We supply builders of machine tools and packing machines, who fit our robot arms into their own products.
They ask for a six-axis collaborative arm to load small workpieces, and we expect to need 500 a year.

1. It carries 6 kg, gripper included, with the centre of mass up to 100 mm from the centre of the tool face, ahead or aside.
2. It reaches at least 800 mm from the shoulder axis to the tool face.
3. With the tool pointing straight ahead, it reaches 300 mm into a machine through a door 250 mm wide and 120 mm high.
4. The first two axes turn at 150°/s, the third at 180°/s and the others at 230°/s. Each turns at least 300° both ways.
5. It repeats a position within ±0.05 mm.
6. It works beside people without a fence, to ISO 10218-1, and stops on contact. It holds its pose when power fails, and one person can move it by hand without drive power.
7. It weighs no more than 24 kg.
8. It withstands dust and splashes to IP54 in rooms up to 40 °C. No cable runs outside the arm.
9. It stands upright on our customers' frames: four M8 screws on a 132 mm circle, and two 8 mm dowels on the same circle, opposite each other and midway between screws. The dowels stand 8 mm high.
10. Our cabinet feeds it by one cable: 48 V DC behind a 12 A fuse, a second 48 V line that a safety relay opens and a button can feed alone, an RS-485 pair, and earth. A typical cycle draws 250 W.
11. Grippers fit ISO 9409-1-50-4-M6 and plug into an eight-pin M8 socket with 24 V, 0.8 A.
12. An operator can see the arm's state at the tool from every side.
13. A customer's fitter can change the drive of any axis on site with hand tools, without cutting or soldering wires.
14. The arm costs us no more than €7,500, without the cabinet.

## Design

## What the load and the door ask

The hardest holding case is the arm stretched level. The load's centre is then 1.0 m from the shoulder axis, so it alone asks 6 × 9.81 × 1.0 = 59 N m. I estimate the arm's own weight at another 57 N m, until the pieces are weighed. The door limits the wrist: 120 mm of height leaves room for one joint's thickness, not for two joints stacked upright.

## Where the six axes go

Axes 2 and 3 are parallel, 423 mm apart. Axis 4 sits behind the elbow and rolls the whole forearm, and only axes 5 and 6 ride at the wrist. Axis 5 lies 385 mm from axis 3, and the tool face 90 mm further on. The elbow steps back 121 mm toward the base, against the shoulder's 143.5 mm outward, so the forearm runs only 22.5 mm beside the base axis.

| Choice | Taken | Set aside, and why |
|---|---|---|
| Wrist | two joints; axis 4 at the elbow | Three joints at the wrist: with the tool ahead, one stands upright and needs 65 + 94.5 + 37.5 = 197 mm of height |
| Joint sizes | three, each used twice | One size: two large joints at the wrist add about 2 × 3.2 kg × 9.81 × 0.8 m = 50 N m, and the shoulder passes its 140 N m |
| Reducer | strain wave, 100:1 | Planetary: one arc minute of play is 0.26 mm at 898 mm |
| Contact sensing | motor current | Six torque sensors feel a lighter touch, but the price aim rules them out |
| Housings | gravity die cast | Milling from solid turns most of a block into chips, which the price aim doesn't allow; pressure die casting traps gas that blisters in heat treatment |

Three sizes also give 1,000 joints of each a year. Axis 4 needs only about 15 N m, but takes the elbow's size: its bearing carries the forearm's bending, and a fourth size would cost more than it saves.

## Torque and speed, axis by axis

The reducer's toothed ring is the output, so the motor turns 101 times per turn of the joint. I count 65% efficiency.

| Axis | Holds, N m | Reducer mean / peak | Motor × 101 × 0.65 | Brake × 101 | Motor rpm, needed / wound |
|---|---|---|---|---|---|
| 1 | 0, upright | 140 / 204 | 158 | 202 | 2,525 / 2,600 |
| 2 | 116 | 140 / 204 | 158 | 202 | 2,525 / 2,600 |
| 3 | 49 | 64 / 107 | 82 | 101 | 3,030 / 4,100 |
| 4 | 15 | 64 / 107 | 82 | 101 | 3,872 / 4,100 |
| 5 | 12 | 14 / 36 | 16 | 35 | 3,872 / 5,000 |
| 6 | 6 | 14 / 36 | 16 | 35 | 3,872 / 5,000 |

Each brake stays just under its reducer's peak, to spare the teeth in a stop without power. Friction in the reducer adds to the brake's torque and can take it past that peak. The torque on the teeth in such a stop is therefore to be worked out against the reducer's momentary limit, then tested; if it is too high, the brake must be weaker.

## One stack inside every joint

From output to cap come the output flange, reducer, adapter plate, frameless motor, rear plate, brake, encoders and drive board. Everything is hollow, for the wires. The reducers measure 110, 90 and 70 mm and the housings 116, 95 and 75 mm, which leaves walls of 3, 2.5 and 2.5 mm.

The rear motor bearing is locked by two snap rings. The front one floats on a wave washer, so the shaft can grow with heat. One encoder ring sits on the motor shaft and one on the cable tube, which turns with the output. Two processors can therefore check each other.

In the four larger joints an aluminium bridge leads the power switches' heat to the housing. I estimate 7 W at 1.7 K/W, or 12 K.

## Joining modules without an outside flange

Axial screws would need a rim wider than the housings. Instead, each spigot enters a socket and radial screws draw the collar onto it: 24 M4, 12 M4 or 8 M3. A fifth of the preload closes the fit. With 0.15 friction the rest carries:

- large: 24 × 4.0 kN × 0.15 × 48 mm = 691 N m
- medium: 12 × 4.0 kN × 0.15 × 38 mm = 274 N m
- small: 8 × 2.24 kN × 0.15 × 29 mm = 78 N m

Each exceeds twice the peak of its own joint size. At the forearm's wrist end, axis 4 could twist the small size with up to 107 N m. Its load needs only about 15, but in a jam the joint could slip, so axis 4's drive must be limited to less than the 78 N m before release. Rubber rings and bands cover the screws. At turning seams the ring also carries the sealing lip.

## Wires that turn with the arm

Seven harness sections run from the supply socket, by way of the drive boards, to the tool. Six of them cross a joint; each of these is held on both sides of it and twists freely between. The elbow's 208 mm takes 360° at 1,730° a metre, where I expect its AWG20 wires to bear 2,550. Axis 6 has 186 mm, or 1,935° a metre, against 3,440 for AWG24. Under the wrist caps a coil provides part of that length.

The second 48 V line alone feeds brakes and gate drivers. Opening it stops the arm; feeding it alone lets a person lift a brake and move the arm. At full stretch the shoulder's 116 N m would then fall on that person, so the drive board must short the motor's windings through the three lower switches of its bridge before it lifts the brake, and for as long as the brake is lifted by hand. The model doesn't have this yet. How slowly the arm then sinks, and how hard it is to push, are to be tested.

## Pieces and processes

| Pieces | Material | Process | What it asks of the shape |
|---|---|---|---|
| Housings | A356, heat treated | gravity die casting, boring, milling | cored branch; seats in line from one side |
| Base, tool base, tool flange | 6061-T6 | turning, milling | round bodies, pockets open to a cutter |
| Upper and forearm tubes | 6061-T6 | turning from tube | bored from both ends, with a rib between |
| Tube ends | 6061-T6 | turning | separate, so that the tubes' mouths stay wide for the boring bar |
| Output flanges | 7075-T6 | turning, tapping | radial threads |
| Adapter and rear plates | 6061-T6 | turning, drilling | close pilots |
| Motor shafts | 42CrMo4 | turning, hardening, grinding | stepped seats |
| Caps | PC-ABS | injection moulding | 2 mm wall, 1.5° draft, brass sleeves under the screws |
| Light ring | PC | injection moulding | drafted plain ring |
| Seam rings; bands and cap gaskets | nitrile; silicone | compression moulding | stretched on, or squeezed by the cap |
| Base cover | 5052-H32 | laser cutting | flat |

Reducers, motors, brakes, encoder rings, bearings, shaft seals, O-rings, sockets and screws are bought.

## Building it and changing a joint

Each joint is built and tested on the bench. Then base, joints, tubes and tool end are screwed together from the base out, and the harness is threaded as the arm grows. The rubber rings wait stretched behind the collars and are pushed over the screws at the end; the base cover comes last.

To change a joint, a fitter takes off the caps, cuts the cable ties, pulls the bus plugs, pushes the rubber rings aside and undoes the radial screws. The plugs pass the cable tubes one behind the other.

## Check against the brief

| Need | Verdict |
|---|---|
| 1 Load | Torque met: every axis holds less than its reducer's mean torque; axis 5 is closest, 12 of 14 N m. The reducers' bearings are still to be tested under the tipping load |
| 2 Reach | Met: 898 mm straight, 903 mm with the wrist's offset |
| 3 Door | Met: 204 × 83 mm, with the tool socket capped; a gripper's cable needs an angled plug |
| 4 Speed and turn | Turn missed on axes 2 and 3: every joint and its wires allow 360° both ways, but the lowered arm meets the customer's frame, and the folded forearm meets the first joint; on axis 5, a gripper that stands out more than 57 mm from the tool's axis meets the forearm; speed to be tested, since at a full 48 V axes 1 and 2 have 3% in hand and axis 4 has 6%; if the supply sags by more, they need faster windings. A forearm clear of the first joint would have to run further out, and the frame would still stop axis 2, so I ask the buyer: may these three axes turn less than 300° where frame, arm or gripper is in the way? |
| 5 Repeatability | To be tested |
| 6 People, contact, power failure | Holding met: the brakes give at least 1.7 times the load; contact forces to be tested; hand release not met until the drive boards short the windings and limit the turn, then to be tested; the safety functions are still to be assessed against ISO 10218-1 |
| 7 Mass | 20 kg is the aim; to be weighed |
| 8 IP54, 40 °C, cables | Cables met, all inside; sealing and heat to be tested |
| 9 Frame | Met: dowel holes 9 mm deep, one a slot |
| 10 Cabinet | Connections met; 250 W to be tested |
| 11 Gripper | Flange and socket met; 0.8 A to be tested warm |
| 12 State | Met: lit ring all round |
| 13 Joint change | Met in layout; to be tried by a fitter |
| 14 Cost | Not costed; three joint sizes, cast housings and current sensing serve it |

The first of these weak spots stays open until its remedy is built in; I accept the others:

- There are no mechanical stops. The controller limits travel, and a person moving the arm by hand could overtwist the wires. Worn through, they could feed the brakes past the safety relay, so in hand release too, each drive board must drop its brake when the joint turns outward past 360°. A new press of the release button should lift it for the way back, and it should drop again if the joint still turns outward. The drive boards still lack this rule, and need it before release. Either of the board's two processors can drop the brake alone; lifting it takes both.
- The reducer and bearing seats need fine boring and gauging.
- Each motor encoder needs a chosen shim.
- No three neighbouring axes are parallel or meet in one point, so the controller finds its joint angles by iteration.
- The light seal next to the tool base has no pilot and is placed by hand.

The model that follows doesn't have the full turn on axes 2 and 3, nor the shorted windings and the turn limit for hand release. Its release waits for these last two, for axis 4's torque limit and for the buyer's answer on turn.

design.py (build123d, millimetres) builds the pieces and their assembly, and ends with product, the parts list, where each made piece names the folder of its shop programs. Part 1 of 3:

FILE: design.py
"""Six-axis collaborative arm for 6 kg: six joint modules in three sizes, a base, two tubes and a lit tool end."""

import math
from collections import defaultdict
from dataclasses import dataclass

from build123d import *


# ---- Axes
SHOULDER_HEIGHT = 162.5
UPPER_ARM = 423  # axis 2 to axis 3
FOREARM = 385  # axis 3 to axis 5
POSE = (-135.3, -29.2, 76.3, -91, -91, 0)  # axes 1 to 6, from the upright arm
TRAVEL = 360  # each way; the controller keeps the folded arm off itself
SPEEDS = (150, 150, 180, 230, 230, 230)
AXES = ("base", "shoulder", "elbow", "forearm roll", "wrist bend", "tool roll")
PAYLOAD = 6
RATIO = 100  # the rigid ring is the output, so the motor turns RATIO + 1 times

# ---- Common to all joints
SEAM_RING, COVER_RING = 4.5, 3.5  # widths; the radial screws lie under the two
GAP = SEAM_RING + COVER_RING
SEAM_SLEEVE, SEAM_LENGTH = 0.9, 10.4  # the seam ring's sleeve spans the screws, from under the cover ring to the collar's land
SEAM_RIM = (0.3, 0.8)  # width of the ring's outer rim, and its gap to the housing
LIP, LIP_SLANT, LIP_TIP, LIP_SQUEEZE = 0.8, 37, 1.8, 0.4  # the free lip: thickness, slant, its edge from the collar, and past the housing's end
LAND_Z, LAND_STEP = 7.7, 1  # beyond the screws the collar steps in to an unbroken land for that sleeve
SEAT_CUTTER = 11  # the T-slot cutter (DIN 851) that rounds the ends of the screws' pockets
COLLAR = 11  # length of the collar round each socket
SOCKET_FLOOR, SOCKET_LEDGE = -1, 6  # the ledge that a flange stops on, from the collar's root
PIN_D, PIN_LENGTH, PIN_INSET, PIN_FLOAT = 3, 6, 2.5, 0.3  # clocks each spigot by a radial slot, in which it floats so far
LEAD_IN = 0.5
FIT = 0.08  # play of plain pilots (H8/f7) and bonded seats, on the diameter
GEAR_FIT = 0.01  # H6/js5, fine-bored, and joined with the housing warm: reducer and both bearing plates, so that the cam runs true within 0.02
SPIGOT_FIT = 0.02  # H6/h5: a fifth of the radial screws' preload draws the collar down on the spigot, and the rest clamps
PIN_FIT = 0.02  # a dowel's reamed holes are so much tighter on one side, and wider on the other
ROTOR_FIT = 0.03  # the motor maker's bond line
PRESS, CAM_PRESS = 0.04, 0.02  # interference of pressed tubes and sleeves, and of the cams
SEAT_PRESS = 0.01  # and of the bearings' rings
STRETCH, COVER_STRETCH, SEAM_STRETCH = 0.022, 0.015, 0.01  # bands, cover and seam rings are made so much under their seats, and drawn unstretched; fitted, the bands stand 1 proud
RIM_SLANT = 23
BARREL_WALL, BRANCH_WALL = 3, 5
CHANNEL, LEAD_NOTCH = 12, 10  # ways for the bus wires, and for the motor leads along the whole stator seat
STATOR_KEY, STATOR_LEAD_IN = (LEAD_NOTCH - 1, 1.2), 1  # the key enters the notch, and so turns the leads to it
BEAD, BEAD_PROUD = 4, 1.2
GASKET, GASKET_SQUEEZE = 2.4, 0.6  # fitted height under the cap's edge
FLAT_SEAL, FLAT_SEAL_FITTED = 1, 0.76  # beside the light ring
SEAL_SUNK = (FLAT_SEAL - FLAT_SEAL_FITTED) / 2
SCREW_SEAL, SCREW_SEAL_LIP = (3.1, 4.9, 6.4, 1), 0.15  # under the cap screws: bore, steel's bore, outside, thickness
LIMITER = (3.3, 6, 2.5)  # moulded in, it takes a cap screw's load off the plastic: bore, outside, length
CAP_WALL, CAP_DRAFT = 2, 1.5
CAP_SCREW_INSET, CAP_RECESS = 6.5, 7
FLANGE, FLANGE_PILOT = 9, 2.5
ADAPTER = 3
REAR_PLATE, REAR_PILOT, REAR_LIP = 5, 1.5, 1  # the rear bearing stands on the lip, and is the shaft's solid stop toward the read head
RETAINER, RETAINER_GROOVE, RETAINER_EDGE = (2, 0.8, 5), (0.9, 0.6), 1.1  # two snap rings lock it: wall, thickness, gap; groove's width, depth
WINDING_GAP = 1  # round the end windings
WAVE_WASHER = 1.2  # fitted height; through the floating front bearing it keeps the shaft on its stop
WAVE_SUNK = 0.1  # its crests are drawn so far into their seats
SEAL = 4  # width of the shaft seals
NOSE_CONE, NOSE_WELL = 2.75, 1.5  # length of the ground cone that opens the output seal, and its room in the flange
O_RING, O_GROOVE = 1, (1.4, 0.75)
GROUND_STEPS = ("nose", "cam", "front", "rotor", "back", "rear")  # of the motor shaft
FLAT = 0.8  # depth of the flat that drives the brake hub
BRAKE, BRAKE_SHOULDER, BRAKE_FLOAT = 12, 3, 0.5  # the disc's hub slides so far each way on the shaft
ENCODER_HUB, ENCODER, OUTPUT_ENCODER = 3.2, 1.5, 4  # the motor ring lies under the board, and the output ring over it
READING_GAP = 1.3  # from board to ring: a read head of 0.9, and 0.4 of air
SHIM = 0.5  # under the motor ring; chosen from 0.1 to 1 for each joint, to set that air within 0.05
SET_SCREW, SHAFT_FLAT_ANGLE, OUTPUT_SCREW_ANGLE = (2, 4), 150, 240  # one holds each ring; a key reaches them from these sides
PILLAR = round(BRAKE + ENCODER_HUB + ENCODER + READING_GAP)
PAD, PAD_FITTED = (40, 10, 2), 1.5  # the soft gap pad under the power switches; it presses with 23 N
PAD_SCREW, PAD_SCREW_X, PAD_BOSS = (2.5, 6), 23, 5  # at each end of the pad, a screw draws the board down on a boss of the heat bridge
SINK_WIDTH = 2 * PAD_SCREW_X + PAD_BOSS + 0.4
SINK_GAP, SINK_NOTCH, SINK_SCREW_X, SINK_SCREW = 0.7, 14, 14, (3, 18)  # the heat bridge, over the brake and round the motor leads
BOARD = 1.6
BRIDGE, BRIDGE_WIDTH, TIE_SLOT = 1.5, 9, (2, 3.4, 4)  # slot: width, length, distance from the middle
LINER, LINER_LIP, LINER_PLAY, LINER_WALL = 10, 2, 0.2, 0.65
BARB, BARB_LENGTH = 0.3, 2  # of the liner
FINGERS, SLIT, SLIT_DEPTH = 8, 0.5, 9  # the liner's slits are narrower than any wire
BARB_GROOVE = (LINER - BARB_LENGTH - 0.2, LINER + 0.8)  # from the cable tube's end
STANDOFF_FLATS, STANDOFF_THREAD, STUD = 5, 6, 4  # pillars and posts of the slim pattern, with a short stud
PLATE_SCREW_ANGLES = (75, 195, 325)  # uneven, so that the plate fits one way only
BRAKE_SCREW_ANGLES = (90, 210, 330)
BRIDGE_ANGLE, BRAKE_LEAD_ANGLE, TIE_PILLAR_Y, BOARD_NOTCH_Y = 150, 118, -9.5, -2.5
PLUG_HEIGHT = 19.5  # of the mated power plugs
PITCH = {2: 0.4, 2.5: 0.45, 3: 0.5, 4: 0.7, 6: 1, 8: 1, 20: 1.5}
CLEARANCE = {2: 2.4, 2.5: 2.9, 3: 3.4, 4: 4.5}
COUNTERBORE = {3: (6, 3.2), 4: (7.5, 4.2)}
BEARINGS = {6701: (12, 18, 4), 6702: (15, 21, 4), 6704: (20, 27, 4), 6705: (25, 32, 4),
            6804: (20, 32, 7), 6806: (30, 42, 7), 6808: (40, 52, 7)}


class JointSize:
    """One size of joint. Its z runs from the output to the cap, its x along the branch; they cross at the origin."""

    def __init__(self, **sizes):
        vars(self).update(sizes)
        self.r = self.d / 2
        self.collar = self.gear_d - 1
        self.rubber_bore = round(self.collar * (1 - STRETCH), 1)
        self.reach = self.nose + GAP  # to the shoulder of what it turns
        self.z_output = -self.reach + SOCKET_FLOOR + FLANGE
        self.z_wave = self.z_output + FLANGE_PILOT + 1
        self.z_rollers = self.z_output + self.ring_h
        self.z_hat = self.z_rollers + self.roller_h
        self.z_adapter = self.z_hat + self.hat_h
        self.z_seat = self.z_adapter + ADAPTER
        self.z_stator = self.z_seat + WINDING_GAP + self.winding
        self.z_shoulder = self.z_stator + self.stack
        self.z_plate = self.z_shoulder + self.winding + WINDING_GAP + REAR_PILOT
        self.z_brake = self.z_plate + REAR_PLATE
        self.z_front = self.z_seat - BEARINGS[self.front][2]
        self.z_lip = self.z_brake - REAR_LIP
        self.z_rear = self.z_lip - BEARINGS[self.rear][2]
        self.z_nose = self.z_output + FLANGE_PILOT - SEAL - NOSE_WELL + 0.6
        self.z_encoder = self.z_brake + BRAKE + ENCODER_HUB
        self.z_shim = self.z_encoder - SHIM
        self.z_board = self.z_brake + PILLAR
        self.z_bridge = self.z_board + BOARD + self.spacer
        self.z_plug = self.z_board + BOARD + PLUG_HEIGHT
        self.z_output_ring = self.z_board + BOARD + READING_GAP
        self.z_tube_end = self.z_output_ring + OUTPUT_ENCODER
        self.cap_floor = self.z_brake + self.post + LIMITER[2]
        self.liner_bore = self.tube_bore - LINER_PLAY - 2 * LINER_WALL
        self.seat_r = self.collar / 2 - COUNTERBORE[self.radial_screw[0]][1]
        self.seat_height = COUNTERBORE[self.radial_screw[0]][0]
        self.seat_flat = self.seat_height - 0.5
        self.seat_floor = (GAP - self.seat_height) / 2
        self.pin_r = self.socket / 2 - PIN_INSET
        self.radial_angles = [k * 360 / self.count + shift for k in range(self.count) for shift in self.radial_shifts]
        self.shoulder_d = self.motor_d - self.motor_rim
        self.post_r = self.r - CAP_SCREW_INSET
        self.pillar_angles = (BRIDGE_ANGLE - 60, BRIDGE_ANGLE + 60, math.degrees(math.asin(TIE_PILLAR_Y / self.pillar_r)))
        self.branch_socket = Pos(self.branch, 0, 0) * Rot(0, 90, 0)


# The reducers are of the high-torque series: rated is their largest mean torque, peak that of starting and stopping.
# The motors have catalogue sizes and no Hall sensors, and the two larger ones a faster winding; amps is the drive's limit without end.
# By friction alone (0.15) the screws of the rigid rings carry 346, 279 and 74 N m: 1.7, 2.6 and 2 times the peak.
# The encoder rings have a master and a nonius track of 32 and 31 pole pairs; head_r lies between the two.
# The first two lines of each size are its outside
LARGE = JointSize(
    name="Large", d=116, nose=62.5, branch=73, blends=(4, 6.5), rim=36, band=18.5,
    cap_edge=65, cap_round=6.5, crown=70.5, cap_flare=22, cap_angles=(45, 135, 225, 315),
    socket=96, count=12, radial_screw=(4, 10), radial_shifts=(-5, 5), pin_angle=15, post=42,
    gear=25, gear_d=110, gear_pcd=102, gear_screw=(4, 35), roller_h=18.7, hat_h=3.3, rated=140, peak=204,
    ring_d=85, ring_h=12, ring_pcd=77, ring_screw=(4, 10), pilot=66, spline_d=62.5, wave_h=9,
    motor_d=85, stack=23, winding=5.5, motor_rim=2.2, stator_bore=63, rotor_bore=51, motor_torque=2.4, motor_rpm=2600, amps=10,
    nose_d=35, nose_tip=32.5, cam_d=37, shaft_bore=29, hub_d=38, front=6808, rear=6808, inner=6804, relief=0, nose_seal=42, front_seal=47,
    tube_d=20, tube_bore=17, plate_screw=(4, 12), plate_screw_r=48.5, wave_sheet=0.6, waves=5, wave_free=1.85, preload=200, shim=(26, 37),
    brake_d=80, brake_pcd=73, brake_screw=(3, 18), brake_torque=2, encoder_d=44.5, head="iC-MU200", head_r=18.4,
    pillar_r=44, pillar_m=3, spacer=22, board_r=48, board_hole=22, bundle=4.2, sink_y=24, sink_screw_y=45.5,
    bore_port=40, branch_port=(34, 3), motor_port=38, brake_port=41, phase_wire="AWG16", onward="J2", fuse=None)
MEDIUM = JointSize(
    name="Medium", d=95, nose=55, branch=58, blends=(5, 10), rim=38.5, band=18,
    cap_edge=69.5, cap_round=8, crown=73.5, cap_flare=12, cap_angles=(45, 135, 225, 315),
    socket=76, count=12, radial_screw=(4, 10), radial_shifts=(0,), pin_angle=6.5, post=50,
    gear=20, gear_d=90, gear_pcd=84, gear_screw=(3, 30), roller_h=17.5, hat_h=3, rated=64, peak=107,
    ring_d=72, ring_h=8.5, ring_pcd=62, ring_screw=(4, 10), pilot=53, spline_d=50, wave_h=8,
    motor_d=70, stack=18, winding=5, motor_rim=2, stator_bore=51, rotor_bore=40, motor_torque=1.25, motor_rpm=4100, amps=8,
    nose_d=25, nose_tip=22.5, cam_d=27, shaft_bore=19.5, hub_d=28, front=6806, rear=6806, inner=6702, relief=0, nose_seal=32, front_seal=37,
    tube_d=15, tube_bore=13, plate_screw=(3, 10), plate_screw_r=39.5, wave_sheet=0.4, waves=5, wave_free=1.85, preload=120, shim=(20, 28),
    brake_d=60, brake_pcd=54, brake_screw=(3, 18), brake_torque=1, encoder_d=34.5, head="iC-MU150", head_r=13.5,
    pillar_r=34, pillar_m=3, spacer=22, board_r=37.7, board_hole=17, bundle=4.2, sink_y=19, sink_screw_y=34.5,
    bore_port=32, branch_port=(25, 5), motor_port=32.5, brake_port=32, phase_wire="AWG16", onward="J1", fuse=None)
SMALL = JointSize(
    name="Small", d=75, nose=39.5, branch=47, blends=(1.5, 7), rim=24.5, band=18,
    cap_edge=60, cap_round=8.5, crown=65, cap_flare=12, cap_angles=(60, 180, 300),
    socket=58, count=8, radial_screw=(3, 8), radial_shifts=(0,), pin_angle=11.25, post=42,
    gear=14, gear_d=70, gear_pcd=64, gear_screw=(3, 25), roller_h=14.1, hat_h=2.4, rated=14, peak=36,
    ring_d=50, ring_h=7, ring_pcd=44, ring_screw=(3, 10), pilot=37, spline_d=35, wave_h=6,
    motor_d=50, stack=8, winding=4, motor_rim=1.6, stator_bore=35, rotor_bore=27, motor_torque=0.25, motor_rpm=5000, amps=3,
    nose_d=17, nose_tip=15, cam_d=18.5, shaft_bore=14, hub_d=23, front=6704, rear=6705, inner=6701, relief=0.5, nose_seal=23, front_seal=26,
    tube_d=12, tube_bore=10, plate_screw=(3, 10), plate_screw_r=29.5, wave_sheet=0.5, waves=3, wave_free=2, preload=60, shim=(16, 22),
    brake_d=48, brake_pcd=43, brake_screw=(2, 18), brake_torque=0.35, encoder_d=30, head="iC-MU", head_r=11.2,
    pillar_r=27.5, pillar_m=2.5, spacer=20, board_r=30.5, board_hole=14, bundle=4.2, sink_y=None, sink_screw_y=None,
    bore_port=25, branch_port=(20, 5), motor_port=24.5, brake_port=25, phase_wire="AWG20", onward="J1", fuse=3.5)
JOINTS = (LARGE, LARGE, MEDIUM, MEDIUM, SMALL, SMALL)

# ---- Base
BASE_D, BASE_HEIGHT = 150, SHOULDER_HEIGHT - LARGE.reach
BASE_WAIST = ((22.5, 40), (59, 65))  # height and radius of the two bends
BASE_BORE = 104
BOLT_PCD, BOLT_HOLE, BOLT_ANGLES = 132, 8.4, (45, 135, 225, 315)  # four M8
POCKET_FLOOR, POCKET_BACK, POCKET_WIDTH, POCKET_FLARE = 26, 58.2, 17, 32
POCKET_ROUND = 7.5  # for a cutter that reaches past the neck
FOOT_PIN, FOOT_SLOT, FOOT_PIN_DEPTH = 8, 10, 9
COVER_D, COVER, COVER_LAND, COVER_SCREW_R = 120, 2.5, 3, 55.5  # the cover seats on a land round its gasket
COVER_GASKET_D, COVER_GASKET, COVER_GASKET_FITTED = 117, 1.5, 1.2
COVER_RECESS = COVER_LAND + COVER_GASKET_FITTED
INLET_Z, INLET_FACE, INLET_SPOT, INLET_THREAD = 21, 70, 28, 20  # the supply socket at the rear
EARTH_Z, EARTH_BORE, EARTH_R, EARTH_ANGLE = 72, 84, 47, 45  # ledge inside the neck, with the earth screw
EARTH_LUG, LOCK_WASHER = 0.8, (4.1, 7.6, 0.9)
TIE_POST, TIE_POST_ANGLE = 55, 165  # hangs from the ledge and takes the pull of the wires

# ---- Tubes
UPPER_FLARE = ((23.5, 9), (34, 18))  # from the shoulder socket: place and radius of the two bends
FOREARM_FLARE = ((14, 30), (39, 95))  # likewise, from the forearm's socket
UPPER_LENGTH = UPPER_ARM - LARGE.branch - MEDIUM.branch - MEDIUM.band
FOREARM_LENGTH = FOREARM - MEDIUM.reach - SMALL.branch - SMALL.band
TUBE_WALL, TUBE_BORED, UPPER_RIB, FOREARM_RIB = 3.5, 120, 80, 60  # bored from both ends, with a rib between
TUBE_MOUTH = 24  # the wide end keeps its thick wall so far
SLEEVE, SLEEVE_WALL, SLEEVE_STOP, BOND = 28, 3, (1, 3), 0.1  # the bonded lap of a tube end, and the step that it stops on
NECK_END = COLLAR + 0.3  # where a band's seat begins, from the collar's root
CROSS_PIN, CROSS_PIN_Z, CROSS_PINS = (3, 10), 15.3, 4  # back up the bond, under the band

# ---- Tool end, from the flange face: ISO 9409-1-50-4-M6
TOOL_SPIGOT, TOOL_RECESS, TOOL_WELL = (63, 6.5), (31.5, 6.2), (30, 12.5)
TOOL_PCD, TOOL_THREAD, TOOL_PIN = 50, (6, 8), (6, 6.2)
TOOL_BODY, LIGHT, TOOL_BASE = 24.5, 9, 9
TOOL_LENGTH = TOOL_BODY + LIGHT + TOOL_BASE
LIGHT_WALL, TOOL_ROOM, TOOL_FLOOR = 2.5, 40, 14
CROWN_D, CROWN_BORE, CROWN_PILOT, WINDOW = 58, 44, 1.5, 13  # six posts carry the flange past the light ring
TOOL_SCREW_R, TOOL_BOARD_R, TOOL_BOARD_HOLE, TOOL_BOARD_LIFT = 25.5, 34, 9, 1
CROWN_PIN, CROWN_PIN_ANGLE = 2.5, 39.5  # clocks the flange on one post
BUSH_FLATS, BUSH_HEAD, BUSH_NOSE, BUSH_BORE = 8, (11, 2), 2.5, 2.8  # the strain relief in the tool board's double-D hole
TOOL_BOARD_SCREW_R, TOOL_BOARD_ANGLES = 24.5, (60, 180, 300)
TOOL_BUS_PORT, TOOL_IO_PORT = (12.5, 0), (-9, 0)
TOOL_NETS = ("TOOL_A", "TOOL_B", "IN_1", "IN_0", "+24V", "OUT_1", "OUT_0", "GND")  # pins 1 to 8 of the tool socket
PORT_Z, PORT_FLAT, PORT_FLAT_WIDTH, PORT_THREAD = 17, 34.5, 12.4, 8  # the M8 tool socket; its flat leaves the light seal a whole land


# ---- Features that many pieces share
def polar(r, angle, z=0):
    return (r * math.cos(math.radians(angle)), r * math.sin(math.radians(angle)), z)


def spaced(count, shift=0.0):
    return [(k + shift) * 360 / count for k in range(count)]


def section(*corners):
    """Half section of a round piece. A corner is (r, z), (r, z, chamfer) or (r, z, "R", radius)."""
    with BuildSketch(Plane.XZ) as sketch:
        with BuildLine():
            Polyline([c[:2] for c in corners], close=True)
        make_face()
        for c in corners:
            if len(c) > 2:
                vertex = sketch.vertices().sort_by_distance((*c[:2], 0))[0]
                (fillet if c[2] == "R" else chamfer)(vertex, c[-1])
    return sketch.sketch


def ring_section(bore, outside, low, high):
    return section((bore / 2, low), (outside / 2, low), (outside / 2, high), (bore / 2, high))


@dataclass
class Holes:
    """Like holes, each along -z of its place: drilled, reamed or tapped, with a counterbore (d, depth) if sink is given."""
    places: list
    d: float
    depth: float
    kind: str = "drill"
    sink: tuple = None
    through: bool = False

    @property
    def drill(self):
        return {"drill": self.d, "ream": self.d - 0.2, "tap": self.d - PITCH.get(self.d, 0)}[self.kind]

    @property
    def drilled(self):
        return self.depth + (0 if self.through else {"drill": 0, "ream": 0.7, "tap": 2 * PITCH.get(self.d, 0)}[self.kind])


def from_above(r, angles, z):
    return [Pos(polar(r, a, z)) for a in angles]


def from_below(r, angles, z):
    return [Pos(polar(r, a, z)) * Rot(180, 0, 0) for a in angles]


def from_outside(r, angles, z):
    return [Rot(0, 0, a) * Pos(r, 0, z) * Rot(0, 90, 0) for a in angles]


def cut_holes(patterns):
    down = (Align.CENTER, Align.CENTER, Align.MAX)
    for h in patterns:
        with BuildPart(mode=Mode.PRIVATE) as cutter:
            Cylinder(h.d / 2, h.depth, align=down)
            if h.drilled > h.depth:
                Cylinder(h.drill / 2, h.drilled, align=down)
            if h.sink:
                Cylinder(h.sink[0] / 2, h.sink[1], align=down)
        with Locations(*h.places):
            add(cutter.part, mode=Mode.SUBTRACT)


def pin_place(j):
    return Pos(polar(j.pin_r, j.pin_angle, SOCKET_FLOOR))


def socket_corners(j):
    """Collar and bore of a socket, from the collar's root on z = 0 to its floor."""
    r, land = j.collar / 2, j.collar / 2 - LAND_STEP
    return [(r, 0), (r, LAND_Z, LEAD_IN), (land, LAND_Z), (land, COLLAR, LEAD_IN), (j.socket / 2, COLLAR, LEAD_IN), (j.socket / 2, SOCKET_FLOOR)]


def cut_screw_seats(j, at=Location()):
    """Pockets that sink the radial screws' heads in a collar. They are closed toward its end, and leave the land whole."""
    with BuildSketch(mode=Mode.PRIVATE) as seats:
        for angle in j.radial_angles:
            with PolarLocations(j.seat_r + SEAT_CUTTER / 2, 1, angle):
                SlotCenterToCenter(j.seat_flat, SEAT_CUTTER, rotation=90)
    extrude(at * Pos(0, 0, j.seat_floor) * seats.sketch, amount=j.seat_height, mode=Mode.SUBTRACT)


def socket_holes(j, at=Location()):
    m = j.radial_screw[0]
    radial = [at * p for p in from_outside(j.seat_r, j.radial_angles, GAP / 2)]
    return [Holes(radial, m + 0.3, j.seat_r - j.socket / 2 + 0.5, through=True),
            Holes([at * pin_place(j)], PIN_D - PIN_FIT, PIN_LENGTH / 2, "ream")]


def spigot_threads(j, through=False):
    """Of what enters a socket."""
    m, length = j.radial_screw
    return Holes(from_outside(j.socket / 2, j.radial_angles, GAP / 2), m, length - 1, "tap", through=through)


def pin_slot(j):
    """Centre of its round inner end, width and depth."""
    return j.pin_r - PIN_FLOAT, PIN_D + PIN_FIT, PIN_LENGTH / 2 + 0.3


def cut_pin_slot(j):
    """Open to the spigot's rim: the spigot alone centres, and the pin only clocks."""
    start, width, depth = pin_slot(j)
    with BuildSketch(Plane.XY.offset(SOCKET_FLOOR), mode=Mode.PRIVATE) as slot:
        with PolarLocations(start + PIN_INSET, 1, j.pin_angle):
            SlotCenterToCenter(2 * PIN_INSET, width)
    extrude(slot.sketch, amount=depth, mode=Mode.SUBTRACT)


def rim_plane(j, lift=0.0):
    return Plane(Pos(0, 0, j.rim + lift) * Rot(0, -RIM_SLANT, 0))


def wire_ways(j):
    """The channel for the bus wires at +x, and the notch for the motor leads at -y."""
    with BuildSketch() as ways:
        with Locations((j.motor_d / 2 + 3 + 9, 0)):
            RectangleRounded(18, CHANNEL, 3.5)
        outer, inner = j.r - BARREL_WALL - 1, j.motor_d / 2 - 6
        with Locations((0, -(outer + inner) / 2)):
            RectangleRounded(LEAD_NOTCH, outer - inner, 2)
    return ways.sketch


# ---- Housing
def tee(j, stock=0.0, end_stock=0.0):
    """Barrel and branch of one diameter. The blends in the two crotches run out to a point at each side."""
    far = 3 * j.r
    low, high = (1 + blend / j.r for blend in j.blends)
    with BuildPart() as barrel:
        with Locations((0, 0, -j.nose - end_stock)):
            Cylinder(j.r, far, align=(Align.CENTER, Align.CENTER, Align.MIN))
        with BuildSketch(Plane.XZ):
            Polygon((0, 0), (far, -far * low), (far, far * high), align=None)
        extrude(amount=far, both=True, mode=Mode.SUBTRACT)
    with BuildPart() as branch:
        with BuildSketch(Plane((0, 0, 0), x_dir=(0, 0, 1), z_dir=(1, 0, 0))):
            Circle(j.r)
        extrude(amount=j.branch + stock)
        with BuildSketch(Plane.XZ):
            Polygon((0, 0), (far, -far / low), (far, far / high), align=None)
        extrude(amount=far, both=True, mode=Mode.INTERSECT)
    faces = [f for f in barrel.faces() + branch.faces() if f.geom_type == GeomType.CYLINDER or len(f.edges()) == 1]
    arc = (1, math.sqrt(0.5), 1)
    for up, spread in ((-j.r, low), (j.r, high)):
        crotch = [(j.r, up * spread), (j.r, up), (j.r * spread, up)]
        for side in (-j.r, j.r):
            net = [[(x, 0, z), (x, side, z), (0, side, 0)] for x, z in crotch]
            faces.append(Face.make_bezier_surface(net, [[u * v for v in arc] for u in arc]))
    with BuildPart() as skin:
        add(Solid(Shell(faces)))
        split(bisect_by=rim_plane(j, end_stock), keep=Keep.BOTTOM)
    return skin.part


def branch_room(j):
    """The cored hollow of the branch, which wraps round the motor's seat, and the wire ways."""
    start = round(math.sqrt(j.r ** 2 - (j.r - 2 * BRANCH_WALL) ** 2))
    mouth, ledge = j.socket / 2 - SOCKET_LEDGE, j.branch + SOCKET_FLOOR - 6
    hollow = section((0, start), (j.r - BRANCH_WALL, start, "R", 2), (j.r - BRANCH_WALL, ledge, "R", 3),
                     (mouth, ledge), (mouth, j.branch + 2), (0, j.branch + 2))
    with BuildPart() as room:
        revolve(Rot(0, 90, 0) * hollow, Axis.X)
        with Locations((0, 0, j.z_plate)):
            Cylinder(j.r + 0.5, j.d, align=(Align.CENTER, Align.CENTER, Align.MAX), mode=Mode.SUBTRACT)
        notch, channel = wire_ways(j).faces().sort_by(Axis.X)
        for way, floor in ((channel, -CHANNEL / 2), (notch, j.z_seat - 3)):
            extrude(Pos(0, 0, floor) * way, amount=j.z_plate + 4 - floor)
    return room.part


def housing_holes(j):
    m, length = j.gear_screw
    grip = j.z_seat - j.z_rollers
    return [Holes(from_below(j.gear_pcd / 2, spaced(j.count, 0.5), j.z_seat), m, length - grip + 1.5, "tap"),
            Holes(from_above(j.plate_screw_r, PLATE_SCREW_ANGLES, j.z_plate), j.plate_screw[0], j.plate_screw[1] - REAR_PLATE + 1.5, "tap"),
            *socket_holes(j, j.branch_socket)]


def housing_seats(j):
    """Of reducer, stator and rear plate, from the output end."""
    motor = (j.motor_d + FIT) / 2
    return [(j.gear_d / 2 + LEAD_IN, -j.nose), (j.gear_d / 2, -j.nose + LEAD_IN), (j.gear_d / 2, j.z_seat), (motor, j.z_seat, STATOR_LEAD_IN),
            (motor, j.z_shoulder), (j.shoulder_d / 2, j.z_shoulder), (j.shoulder_d / 2, j.z_plate)]


def make_housing(j):
    bores = section((0, -j.nose), *housing_seats(j), (j.r - BARREL_WALL, j.z_plate), (j.r - BARREL_WALL, j.crown), (0, j.crown))
    with BuildPart() as housing:
        add(tee(j))
        revolve(j.branch_socket * section(*socket_corners(j)[:-1], (j.socket / 2, 0)), Axis.X)
        revolve(j.branch_socket * ring_section(0, j.socket, SOCKET_FLOOR, 0), Axis.X, mode=Mode.SUBTRACT)
        revolve(bores, Axis.Z, mode=Mode.SUBTRACT)
        add(branch_room(j), mode=Mode.SUBTRACT)
        cut_screw_seats(j, j.branch_socket)
        cut_holes(housing_holes(j))
    return housing.part


# ---- Cap, gasket and rings
def cap_radius(j, z):
    lowest = j.rim - j.r * math.tan(math.radians(RIM_SLANT))
    return j.r - (z - lowest) * math.tan(math.radians(CAP_DRAFT))


def cap_recess(j, r):
    """Round behind the screw, and flaring out to the cap's side."""
    flare, mouth = math.radians(j.cap_flare), 2 * CAP_SCREW_INSET
    apex = r / math.sin(flare)
    with BuildSketch() as recess:
        Polygon((-apex, 0), *((mouth, side * (apex + mouth) * math.tan(flare)) for side in (-1, 1)), align=None)
        fillet(recess.vertices().sort_by(Axis.X)[0], r)
    return recess.sketch


def cap_form(j, wall=0.0):
    """The cap's outside with its screw recesses, or with a wall the room in it; both run on past the rim."""
    edge = (cap_radius(j, j.cap_edge) - wall, j.cap_edge - wall * 0.85)
    floor, recess = j.z_brake + j.post if wall else j.cap_floor, cap_recess(j, CAP_RECESS / 2 + 0.8 * wall)
    with BuildPart() as form:
        with BuildSketch(Plane.YZ) as half:
            with BuildLine():
                Polyline((0, j.crown - wall), (0, 0), (cap_radius(j, 0) - wall, 0), edge)
                TangentArc((0, j.crown - wall), edge, tangent=(1, 0))
            make_face()
            fillet(half.vertices().sort_by_distance((*edge, 0))[0], j.cap_round - wall)
        revolve(axis=Axis.Z)
        for place in PolarLocations(j.post_r, len(j.cap_angles), j.cap_angles[0]).local_locations:
            extrude(Pos(0, 0, floor) * place * recess, amount=16, dir=(0, 0, 1), taper=-3, mode=Mode.SUBTRACT)
    return form.part


def cap_holes(j):
    return [Holes(from_above(j.post_r, j.cap_angles, j.cap_floor), *LIMITER[1:])]


def make_cap(j):
    with BuildPart() as cap:
        add(cap_form(j))
        add(cap_form(j, CAP_WALL), mode=Mode.SUBTRACT)
        split(bisect_by=rim_plane(j, GASKET), keep=Keep.TOP)
        cut_holes(cap_holes(j))
    return cap.part


def make_gasket(j):
    """Lies on the slanted rim; its bead stands round the cap's edge."""
    with BuildPart() as seat:
        revolve(section((0, 0), (cap_radius(j, 0), 0), (cap_radius(j, j.crown), j.crown), (0, j.crown)), Axis.Z)
        split(bisect_by=rim_plane(j, GASKET + GASKET_SQUEEZE), keep=Keep.TOP)
    with BuildPart() as gasket:
        revolve(ring_section(j.d - 2 * BARREL_WALL, j.d + 2 * BEAD_PROUD, 0, j.crown), Axis.Z)
        split(bisect_by=rim_plane(j), keep=Keep.TOP)
        split(bisect_by=rim_plane(j, BEAD), keep=Keep.BOTTOM)
        top = gasket.faces().filter_by(GeomType.PLANE).sort_by(Axis((0, 0, 0), rim_plane(j).z_dir))[-1]
        fillet(top.outer_wire().edges(), 0.7)
        add(seat.part, mode=Mode.SUBTRACT)
    return gasket.part


def seam_ring_section(j):
    """As it sits on the collar, with the lip still free. Bent back, the lip's edge runs 0.8 or more inside both rims of the housing's end face."""
    bore, sleeve, land = j.collar / 2, j.collar / 2 + SEAM_SLEEVE, j.collar / 2 - LAND_STEP
    slant, edge = math.radians(LIP_SLANT), (bore + LIP_TIP, GAP + LIP_SQUEEZE)
    heel = (edge[0] + LIP * math.sin(slant), edge[1] - LIP * math.cos(slant))
    over, under = ((sleeve, z - (r - sleeve) * math.tan(slant)) for r, z in (edge, heel))
    return section((bore, 0), (sleeve, 0), (sleeve, COVER_RING), (j.r, COVER_RING), (j.r, GAP - SEAM_RIM[1]), (j.r - SEAM_RIM[0], GAP - SEAM_RIM[1]),
                   (sleeve, under[1] - 0.7), under, heel, edge, over, (land + SEAM_SLEEVE, LAND_Z + SEAM_SLEEVE), (land + SEAM_SLEEVE, SEAM_LENGTH, 0.3),
                   (land, SEAM_LENGTH), (land, LAND_Z), (bore, LAND_Z, LEAD_IN))


def make_seam_ring(j):
    """Its sleeve shuts the screws in; its greased lip bends against the end of the housing as a V-ring's does."""
    with BuildPart() as ring:
        revolve(Pos(-SEAM_STRETCH * j.collar / 2, 0, 0) * seam_ring_section(j), Axis.Z)
    return ring.part


def make_cover_ring(j):
    """Clamps the seam ring's sleeve on the collar, and backs the ring."""
    with BuildPart() as ring:
        revolve(ring_section(round((j.collar + 2 * SEAM_SLEEVE) * (1 - COVER_STRETCH), 1), round(j.d - SEAM_STRETCH * j.collar, 1), 0, COVER_RING), Axis.Z)
    return ring.part


def make_band(j):
    with BuildPart() as band:
        revolve(ring_section(j.rubber_bore, j.d, 0, j.band), Axis.Z)
    return band.part


# ---- Made pieces inside a joint
def output_flange_section(j):
    face, top = SOCKET_FLOOR, SOCKET_FLOOR + FLANGE
    bore, well, floor = j.tube_d / 2 + 0.5, j.nose_d / 2 + 0.5, top + FLANGE_PILOT - SEAL
    return section((bore + 1.5, face), ((j.socket - SPIGOT_FIT) / 2, face, LEAD_IN), ((j.socket - SPIGOT_FIT) / 2, top, LEAD_IN),
                   ((j.pilot - FIT) / 2, top), ((j.pilot - FIT) / 2, top + FLANGE_PILOT, LEAD_IN),
                   (j.nose_seal / 2, top + FLANGE_PILOT, LEAD_IN), (j.nose_seal / 2, floor), (well, floor), (well, floor - NOSE_WELL),
                   (bore, floor - NOSE_WELL), (bore, face + 1, 0.3), (bore + 1.5, face + 1))


def output_flange_holes(j):
    m = j.ring_screw[0]
    return [Holes(from_below(j.ring_pcd / 2, spaced(j.count, 0.5), SOCKET_FLOOR), CLEARANCE[m], FLANGE, sink=COUNTERBORE[m], through=True),
            spigot_threads(j)]


def make_output_flange(j):
    with BuildPart() as flange:
        revolve(output_flange_section(j), Axis.Z)
        cut_holes(output_flange_holes(j))
        cut_pin_slot(j)
    return flange.part


def cable_tube_section(j):
    length, seat = j.z_tube_end - j.z_output + FLANGE, j.tube_d / 2 + 0.5 + PRESS / 2
    land, outside = FLANGE + FLANGE_PILOT - SEAL - NOSE_WELL, j.tube_d / 2 - 0.01  # it floats in its bearing
    return section((j.tube_bore / 2, 0, "R", 2), (j.tube_d / 2 + 1.8, 0), (j.tube_d / 2 + 1.8, 1), (seat, 1), (seat, land),
                   (outside, land + 1), (outside, length, 0.3), (j.tube_bore / 2, length))


def barb_groove_d(j):
    return j.tube_bore + 2 * BARB + 0.1


def make_cable_tube(j):
    """Turns with the output: it shields the wires from the motor shaft and carries the output encoder."""
    with BuildPart() as tube:
        revolve(cable_tube_section(j), Axis.Z)
        end = tube.faces().sort_by(Axis.Z)[-1].center().Z
        revolve(ring_section(0, barb_groove_d(j), *(end - depth for depth in BARB_GROOVE)), Axis.Z, mode=Mode.SUBTRACT)
    return tube.part


def cable_liner_section(j):
    """Before its waist is cut."""
    barb, bore, lip = j.tube_bore / 2 + BARB, j.liner_bore / 2, j.tube_d / 2 - 0.1
    return section((bore, -LINER), (barb - 0.5, -LINER), (barb, BARB_LENGTH - 0.5 - LINER), (barb, 0), (lip, 0),
                   (lip, LINER_LIP), (bore, LINER_LIP, "R", 1.5))


def make_cable_liner(j):
    """Rounds the cable tube's mouth; its barbed fingers snap into the groove. The bus plugs pass its bore."""
    with BuildPart() as liner:
        revolve(cable_liner_section(j), Axis.Z)
        revolve(ring_section(j.tube_bore - LINER_PLAY, j.tube_d, BARB_LENGTH - LINER, 0), Axis.Z, mode=Mode.SUBTRACT)
        with BuildSketch(Plane.XY.offset(-LINER)):
            with PolarLocations(j.tube_bore / 2, FINGERS):
                Rectangle(j.tube_d - j.liner_bore, SLIT)
        extrude(amount=SLIT_DEPTH, mode=Mode.SUBTRACT)
    return liner.part


def adapter_plate_section(j):
    """z = 0 lies on the housing's seat; the hub reaches into the flexspline. The front bearing slides in it (H6), on the wave washer."""
    outside, floor = BEARINGS[j.front][1], j.z_front - WAVE_WASHER - j.z_seat
    hub, end, rib = j.spline_d / 2 - 1.5, floor - 1 - SEAL, j.front_seal / 2 - 1.3
    return section((j.front_seal / 2, end, 0.3), (hub, end, LEAD_IN), (hub, -ADAPTER), ((j.gear_d - GEAR_FIT) / 2, -ADAPTER, 0.3),
                   ((j.gear_d - GEAR_FIT) / 2, 0, LEAD_IN), (outside / 2, 0, 0.3), (outside / 2, floor), (rib, floor),
                   (rib, floor - 1), (j.front_seal / 2, floor - 1))


def adapter_plate_holes(j):
    return [Holes(from_above(j.gear_pcd / 2, spaced(j.count, 0.5), 0), CLEARANCE[j.gear_screw[0]], ADAPTER, through=True)]


def make_adapter_plate(j):
    with BuildPart() as plate:
        revolve(adapter_plate_section(j), Axis.Z)
        cut_holes(adapter_plate_holes(j))
    return plate.part


def shaft_steps(j):
    """Diameter and end of each step of the motor shaft, from the output end."""
    front, rear = BEARINGS[j.front][0], BEARINGS[j.rear][0]
    return {"nose": (j.nose_d, j.z_wave - 0.5), "cam": (j.cam_d + CAM_PRESS, j.z_wave + j.wave_h), "front": (front + SEAT_PRESS, j.z_seat),
            "abutment": (front + 2, j.z_seat + 1), "collar": (j.rotor_bore + 3, j.z_stator - 2),
            "rotor": (j.rotor_bore - ROTOR_FIT, j.z_shoulder + 2), "back": (min(rear + 2, j.rotor_bore - ROTOR_FIT), j.z_rear),
            "rear": (rear + SEAT_PRESS, j.z_brake + BRAKE_SHOULDER), "hub": (j.hub_d - FIT, j.z_shim)}


def nose_cone(j, stock=0.0):
    """20 to 25 degrees, from well inside the output seal's free lip."""
    return [(j.nose_tip / 2 + stock, j.z_nose), (j.nose_d / 2 + stock, j.z_nose + NOSE_CONE)]


def motor_shaft_section(j, stock=0.0):
    """With stock: as turned, before hardening and grinding."""
    corners = nose_cone(j, stock)
    z = corners[-1][1]
    for name, (d, end) in shaft_steps(j).items():
        left = stock * (name in GROUND_STEPS)
        r, edge = d / 2 + left, 0.3 + left
        start = (r, z, edge) if name in ("cam", "front") else (r, z)
        if name != "nose":
            corners = corners[:-1] if start in corners else corners + [start]
        corners.append((r, end, edge) if name in ("rear", "hub") else (r, end))
        z = end
    bore, outside, width = BEARINGS[j.inner]
    seat, shoulder, floor = (outside - SEAT_PRESS) / 2, (bore + 2 * outside) / 6, z - width - j.relief
    corners += [(seat, z, 0.3), (seat, z - width)]
    if j.relief:  # over a narrow bore the shoulder steps back, so that it bears on the outer ring alone
        corners += [(shoulder, z - width), (shoulder, floor)]
    return section(*corners, (j.shaft_bore / 2, floor), (j.shaft_bore / 2, j.z_nose))


def retainer_grooves(j):
    """Diameter and the two flanks of the groove in the shaft, over the rear bearing, and of that in the rear plate, under it."""
    (bore, outside, _), (wide, deep) = BEARINGS[j.rear], RETAINER_GROOVE
    return (bore - 2 * deep, j.z_lip, j.z_lip + wide), (outside + 2 * deep, j.z_rear - j.z_plate - wide, j.z_rear - j.z_plate)


def make_motor_shaft(j):
    groove, *flanks = retainer_grooves(j)[0]
    with BuildPart() as shaft:
        revolve(motor_shaft_section(j), Axis.Z)
        revolve(ring_section(groove, j.d, *flanks), Axis.Z, mode=Mode.SUBTRACT)
        with Locations((j.hub_d / 2 - FLAT, 0, shaft_steps(j)["rear"][1])):
            Box(j.hub_d, j.hub_d, j.d, align=(Align.MIN, Align.CENTER, Align.MIN), mode=Mode.SUBTRACT)
    return shaft.part


def rear_plate_section(j):
    bore, outside, _ = BEARINGS[j.rear]
    rim, pilot, floor = j.r - BARREL_WALL - 0.3, (j.shoulder_d - GEAR_FIT) / 2, REAR_PLATE - REAR_LIP
    low, lip = retainer_grooves(j)[1][1] - RETAINER_EDGE, round((bore + 2 * outside) / 6, 1)
    return section((outside / 2, low, 0.3), (outside / 2 + 2.5, low), (outside / 2 + 2.5, -REAR_PILOT), (pilot, -REAR_PILOT, 0.3), (pilot, 0),
                   (rim, 0, 0.3), (rim, REAR_PLATE, 0.3), (lip, REAR_PLATE), (lip, floor), (outside / 2, floor))


def rear_plate_notches(j):
    """Angle, inner end and width of the notches for the bus wires and the motor leads."""
    return [(0, j.motor_d / 2 + 3, CHANNEL), (270, j.motor_d / 2, LEAD_NOTCH)]


def sink_screw_places(j, z):
    return [Pos(side * SINK_SCREW_X, -j.sink_screw_y, z) for side in (-1, 1) if j.sink_y]


def rear_plate_holes(j):
    return [Holes(from_above(j.plate_screw_r, PLATE_SCREW_ANGLES, REAR_PLATE), CLEARANCE[j.plate_screw[0]], REAR_PLATE, through=True),
            Holes(from_above(j.brake_pcd / 2, BRAKE_SCREW_ANGLES, REAR_PLATE), j.brake_screw[0], REAR_PLATE + REAR_PILOT, "tap", through=True),
            Holes(from_above(j.pillar_r, j.pillar_angles, REAR_PLATE), j.pillar_m, REAR_PLATE, "tap", through=True),
            Holes(from_above(j.post_r, j.cap_angles, REAR_PLATE) + sink_screw_places(j, REAR_PLATE), 3, REAR_PLATE, "tap", through=True)]


def make_rear_plate(j):
    with BuildPart() as plate:
        revolve(rear_plate_section(j), Axis.Z)
        revolve(ring_section(0, *retainer_grooves(j)[1]), Axis.Z, mode=Mode.SUBTRACT)
        with BuildSketch():
            for angle, start, width in rear_plate_notches(j):
                with PolarLocations(start + 15, 1, angle):
                    SlotOverall(30, width)
        extrude(amount=REAR_PLATE, mode=Mode.SUBTRACT)
        cut_holes(rear_plate_holes(j))
    return plate.part


def heat_bridge_sizes(j):
    """Height, outer radius, radius and height of the brake's room, and where the notch begins."""
    return PILLAR - PAD_FITTED, j.r - BARREL_WALL - SINK_GAP, j.brake_d / 2 + SINK_GAP, BRAKE + SINK_GAP, j.sink_y + PAD[1] + 0.5


def pad_screw_places(j, z):
    return [Pos(side * PAD_SCREW_X, -j.sink_y - PAD[1] / 2, z) for side in (-1, 1) if j.sink_y]


def heat_bridge_holes(j):
    height = heat_bridge_sizes(j)[0]
    return [Holes(sink_screw_places(j, height), CLEARANCE[3], height, sink=(COUNTERBORE[3][0], height + REAR_PLATE - SINK_SCREW[1] - 0.3), through=True),
            Holes(pad_screw_places(j, PILLAR), PAD_SCREW[0], PAD_SCREW[1] + 0.5, "tap")]


def make_heat_bridge(j):
    """Leads the power switches' 7 W over the brake to the rear plate and the housing, at 1.7 K/W. The wrist's 0.6 W needs none."""
    height, outside, room, under, notch = heat_bridge_sizes(j)
    with BuildPart() as bridge:
        with BuildSketch():
            Circle(outside)
            with Locations((0, -j.sink_y)):
                Rectangle(SINK_WIDTH, j.r, align=(Align.CENTER, Align.MAX), mode=Mode.INTERSECT)
            with Locations((0, -notch)):
                RectangleRounded(SINK_NOTCH, j.r, 3.5, align=(Align.CENTER, Align.MAX), mode=Mode.SUBTRACT)
        extrude(amount=height)
        with Locations(*pad_screw_places(j, height)):
            Cylinder(PAD_BOSS / 2, PAD_FITTED, align=(Align.CENTER, Align.CENTER, Align.MIN))
        Cylinder(room, under, align=(Align.CENTER, Align.CENTER, Align.MIN), mode=Mode.SUBTRACT)
        cut_holes(heat_bridge_holes(j))
    return bridge.part


def drive_board_outline(j):
    with BuildSketch() as outline:
        Circle(j.board_r)
        Circle(j.board_hole / 2, mode=Mode.SUBTRACT)  # lifts off over the bus plug
        with Locations((j.board_r, BOARD_NOTCH_Y)):  # the bus wires come up here
            Circle(5, mode=Mode.SUBTRACT)
        with Locations(*from_above(j.post_r, j.cap_angles, 0)):
            Circle(3.25, mode=Mode.SUBTRACT)
    return outline.sketch


def make_drive_board(j):
    with BuildPart() as board:
        extrude(drive_board_outline(j), amount=BOARD)
        cut_holes([Holes(from_above(j.pillar_r, j.pillar_angles, BOARD), j.pillar_m + 0.2, BOARD)])
        if j.sink_y:
            cut_holes([Holes(pad_screw_places(j, BOARD), CLEARANCE[PAD_SCREW[0]], BOARD)])
    return board.part


def bridge_span(j):
    return math.dist(*(polar(j.pillar_r, a) for a in j.pillar_angles[:2]))

def make_cable_bridge(j):
    """The wires that twist in the cable tube are tied to it."""
    with BuildPart() as bridge:
        with BuildSketch():
            SlotCenterToCenter(bridge_span(j), BRIDGE_WIDTH)
            with GridLocations(bridge_span(j), 0, 2, 1):
                Circle(CLEARANCE[j.pillar_m] / 2, mode=Mode.SUBTRACT)
            with GridLocations(2 * TIE_SLOT[2], 0, 2, 1):
                SlotOverall(TIE_SLOT[1], TIE_SLOT[0], rotation=90, mode=Mode.SUBTRACT)
        extrude(amount=BRIDGE)
    return bridge.part


# ---- Base
def base_section():
    (foot, foot_round), (neck, neck_round) = BASE_WAIST
    socket = [(c[0], c[1] + BASE_HEIGHT, *c[2:]) for c in socket_corners(LARGE)]
    return section((COVER_D / 2 + 0.3, 0), (BASE_D / 2, 0, LEAD_IN), (BASE_D / 2, foot, "R", foot_round), (LARGE.r, neck, "R", neck_round),
                   (LARGE.r, BASE_HEIGHT, 0.3), *socket, (EARTH_BORE / 2, BASE_HEIGHT + SOCKET_FLOOR), (EARTH_BORE / 2, EARTH_Z, LEAD_IN),
                   (BASE_BORE / 2, EARTH_Z), (BASE_BORE / 2, COVER_RECESS), (COVER_GASKET_D / 2 + 0.3, COVER_RECESS),
                   (COVER_GASKET_D / 2 + 0.3, COVER_LAND), (COVER_D / 2 + 0.3, COVER_LAND))


def pocket_outline():
    """The bolt pocket at +x, open to the outside."""
    depth = BASE_D / 2 + 12 - POCKET_BACK
    mouth = POCKET_WIDTH / 2 + depth * math.tan(math.radians(POCKET_FLARE))
    with BuildSketch() as pocket:
        Polygon((POCKET_BACK, POCKET_WIDTH / 2), (POCKET_BACK, -POCKET_WIDTH / 2),
                (POCKET_BACK + depth, -mouth), (POCKET_BACK + depth, mouth), align=None)
        fillet(pocket.vertices().group_by(Axis.X)[0], POCKET_ROUND)
    return pocket.sketch


def base_holes():
    return [Holes(from_below(BOLT_PCD / 2, BOLT_ANGLES, 0), BOLT_HOLE, POCKET_FLOOR, through=True),
            Holes(from_below(BOLT_PCD / 2, [0], 0), FOOT_PIN, FOOT_PIN_DEPTH, "ream"),
            Holes(from_below(COVER_SCREW_R, spaced(6), COVER_RECESS), 3, 6, "tap"),
            Holes(from_below(EARTH_R, [EARTH_ANGLE], EARTH_Z), 4, 8.5, "tap"),
            Holes(from_below(EARTH_R, [TIE_POST_ANGLE], EARTH_Z), 3, 7, "tap"),
            Holes(from_outside(BASE_D / 2, [90], INLET_Z), INLET_THREAD, (BASE_D - BASE_BORE) / 2 + 1.5, "tap",
                  (INLET_SPOT, BASE_D / 2 - INLET_FACE), through=True),
            *socket_holes(LARGE, Pos(0, 0, BASE_HEIGHT))]


def make_base():
    with BuildPart() as base:
        revolve(base_section(), Axis.Z)
        for angle in BOLT_ANGLES:
            extrude(Rot(0, 0, angle) * Pos(0, 0, POCKET_FLOOR) * pocket_outline(), amount=BASE_HEIGHT, mode=Mode.SUBTRACT)
        with BuildSketch():
            with Locations((-BOLT_PCD / 2, 0)):
                SlotOverall(FOOT_SLOT, FOOT_PIN)
        extrude(amount=FOOT_PIN_DEPTH, mode=Mode.SUBTRACT)
        cut_screw_seats(LARGE, Pos(0, 0, BASE_HEIGHT))
        cut_holes(base_holes())
    return base.part


def make_base_cover():
    with BuildPart() as cover:
        Cylinder(COVER_D / 2, COVER, align=(Align.CENTER, Align.CENTER, Align.MIN))
        with Locations(*from_above(COVER_SCREW_R, spaced(6), COVER)):
            CounterSinkHole(CLEARANCE[3] / 2, 2.24 * 3 / 2, counter_sink_angle=90)
    return cover.part


def make_base_gasket():
    with BuildPart() as gasket:
        revolve(ring_section(BASE_BORE - 3, COVER_GASKET_D, 0, COVER_GASKET), Axis.Z)
        cut_holes([Holes(from_above(COVER_SCREW_R, spaced(6), COVER_GASKET), 3.2, COVER_GASKET)])
    return gasket.part


# ---- Tubes
def spigot_corners(j):
    """What enters a socket."""
    r = (j.socket - SPIGOT_FIT) / 2
    return [(r, SOCKET_FLOOR, LEAD_IN), (r, NECK_END)]


def narrow_end_corners(j, rib, shoulder, way):
    """From a tube's shoulder over the band's seat, and in through the lap and the thin wall as far as the rib."""
    end, lap, bore, stop = j.band - NECK_END, rib + SLEEVE_STOP[0], j.r - TUBE_WALL, SLEEVE + SLEEVE_STOP[1]
    corners = [(j.r, 0, 0.3), (j.collar / 2, 0), (j.collar / 2, end, LEAD_IN), (lap, end, LEAD_IN), (lap, end - SLEEVE), (rib, end - SLEEVE),
               (rib, end - stop), (bore, end - stop), (bore, end - TUBE_BORED), (rib, end - TUBE_BORED)]
    return [(r, shoulder + way * z, *edge) for r, z, *edge in corners]


def cross_pin_holes(r, depth, at=Location()):
    return Holes([at * p for p in from_outside(r, spaced(CROSS_PINS, 0.25), CROSS_PIN_Z)], CROSS_PIN[0], depth, through=True)


def upper_tube_holes():
    far_socket = Pos(0, 0, UPPER_LENGTH + MEDIUM.band) * Rot(180, 0, 0)
    return [spigot_threads(LARGE, through=True), cross_pin_holes(MEDIUM.collar / 2, 4, far_socket)]


def forearm_tube_holes():
    return [*socket_holes(MEDIUM), cross_pin_holes(SMALL.collar / 2, 4, Pos(0, 0, -FOREARM_LENGTH - SMALL.band))]


def upper_tube_section():
    (top, top_round), (neck, neck_round) = UPPER_FLARE
    bore, rib = MEDIUM.r - TUBE_WALL, UPPER_RIB / 2
    return section((rib, SOCKET_FLOOR, LEAD_IN), *spigot_corners(LARGE), (LARGE.collar / 2, NECK_END, LEAD_IN), (LARGE.collar / 2, LARGE.band),
                   (LARGE.r, LARGE.band, 0.3), (LARGE.r, top, "R", top_round), (MEDIUM.r, neck, "R", neck_round),
                   *narrow_end_corners(MEDIUM, rib, UPPER_LENGTH, 1),
                   (rib, TUBE_BORED), (bore, TUBE_BORED), (bore, TUBE_MOUTH), (rib, TUBE_MOUTH))


def make_upper_tube():
    with BuildPart() as tube:
        revolve(upper_tube_section(), Axis.Z)
        cut_holes(upper_tube_holes())
        cut_pin_slot(LARGE)
    return tube.part


def forearm_tube_section():
    (top, top_round), (neck, neck_round) = FOREARM_FLARE
    bore, rib = SMALL.r - TUBE_WALL, FOREARM_RIB / 2
    return section(*narrow_end_corners(SMALL, rib, -FOREARM_LENGTH, -1)[::-1], (SMALL.r, -neck, "R", neck_round),
                   (MEDIUM.r, -top, "R", top_round), (MEDIUM.r, 0, 0.3), *socket_corners(MEDIUM), (rib, SOCKET_FLOOR, LEAD_IN),
                   (rib, COLLAR - TUBE_MOUTH), (bore, COLLAR - TUBE_MOUTH), (bore, COLLAR - TUBE_BORED), (rib, COLLAR - TUBE_BORED))


def make_forearm_tube():
    with BuildPart() as tube:
        revolve(forearm_tube_section(), Axis.Z)
        cut_screw_seats(MEDIUM)
        cut_holes(forearm_tube_holes())
    return tube.part


def tube_end_radii(j, rib_d):
    """Of the lap and the bore."""
    return (rib_d - BOND) / 2 + SLEEVE_STOP[0], j.socket / 2 - j.radial_screw[1] + 2


def tube_end_section(j, rib_d):
    (lap, bore), tip = tube_end_radii(j, rib_d), NECK_END + SLEEVE
    return section((bore, SOCKET_FLOOR, LEAD_IN), *spigot_corners(j), (lap, NECK_END, 0.3), (lap, tip, 0.3),
                   (lap - SLEEVE_WALL, tip, LEAD_IN), (lap - SLEEVE_WALL, j.band + 3), (bore, j.band))


def tube_end_holes(j, rib_d):
    lap, bore = tube_end_radii(j, rib_d)
    return [spigot_threads(j, through=True), cross_pin_holes(lap, lap - bore + 0.5)]


def make_tube_end(j, rib_d):
    """Bonded and pinned in the narrow end of a tube"""
    with BuildPart() as end:
        revolve(tube_end_section(j, rib_d), Axis.Z)
        cut_holes(tube_end_holes(j, rib_d))
        cut_pin_slot(j)
    return end.part


# ---- Tool end
def tool_base_section():
    face, tip = -TOOL_BASE, -TOOL_BASE - LIGHT - CROWN_PILOT
    return section((CROWN_BORE / 2, tip), ((CROWN_D - FIT) / 2, tip, LEAD_IN), ((CROWN_D - FIT) / 2, face), (SMALL.r, face, 0.3),
                   (SMALL.r, 0, 0.3), *socket_corners(SMALL), (TOOL_ROOM / 2, SOCKET_FLOOR, LEAD_IN), (TOOL_ROOM / 2, face), (CROWN_BORE / 2, face))


def tool_base_holes():
    grip = TOOL_BASE + LIGHT + CROWN_PILOT + SOCKET_FLOOR
    return [Holes(from_above(TOOL_SCREW_R, spaced(6, 0.5), SOCKET_FLOOR), CLEARANCE[3], grip, sink=COUNTERBORE[3], through=True),
            Holes(from_below(TOOL_BOARD_SCREW_R, TOOL_BOARD_ANGLES, -TOOL_BASE), 2.5, TOOL_BASE + SOCKET_FLOOR, "tap", through=True),
            Holes(from_below(TOOL_SCREW_R, [CROWN_PIN_ANGLE], SOCKET_FLOOR - grip), CROWN_PIN - PIN_FIT, PIN_LENGTH / 2, "ream"),
            *socket_holes(SMALL)]


def make_tool_base():
    with BuildPart() as base:
        revolve(tool_base_section(), Axis.Z)
        with BuildSketch(Plane.XY.offset(-TOOL_BASE)):
            with PolarLocations(TOOL_SCREW_R, 6):
                Rectangle(14, WINDOW)
        extrude(amount=-LIGHT - CROWN_PILOT, mode=Mode.SUBTRACT)
        cut_screw_seats(SMALL)
        cut_holes(tool_base_holes())
    return base.part


def make_light_ring():
    bore, draft, height = SMALL.r - LIGHT_WALL, 0.1, LIGHT - 2 * FLAT_SEAL_FITTED
    with BuildPart() as ring:
        revolve(section((bore, 0), (SMALL.r - draft, 0), (SMALL.r, height), (bore - draft, height)), Axis.Z)
    return ring.part
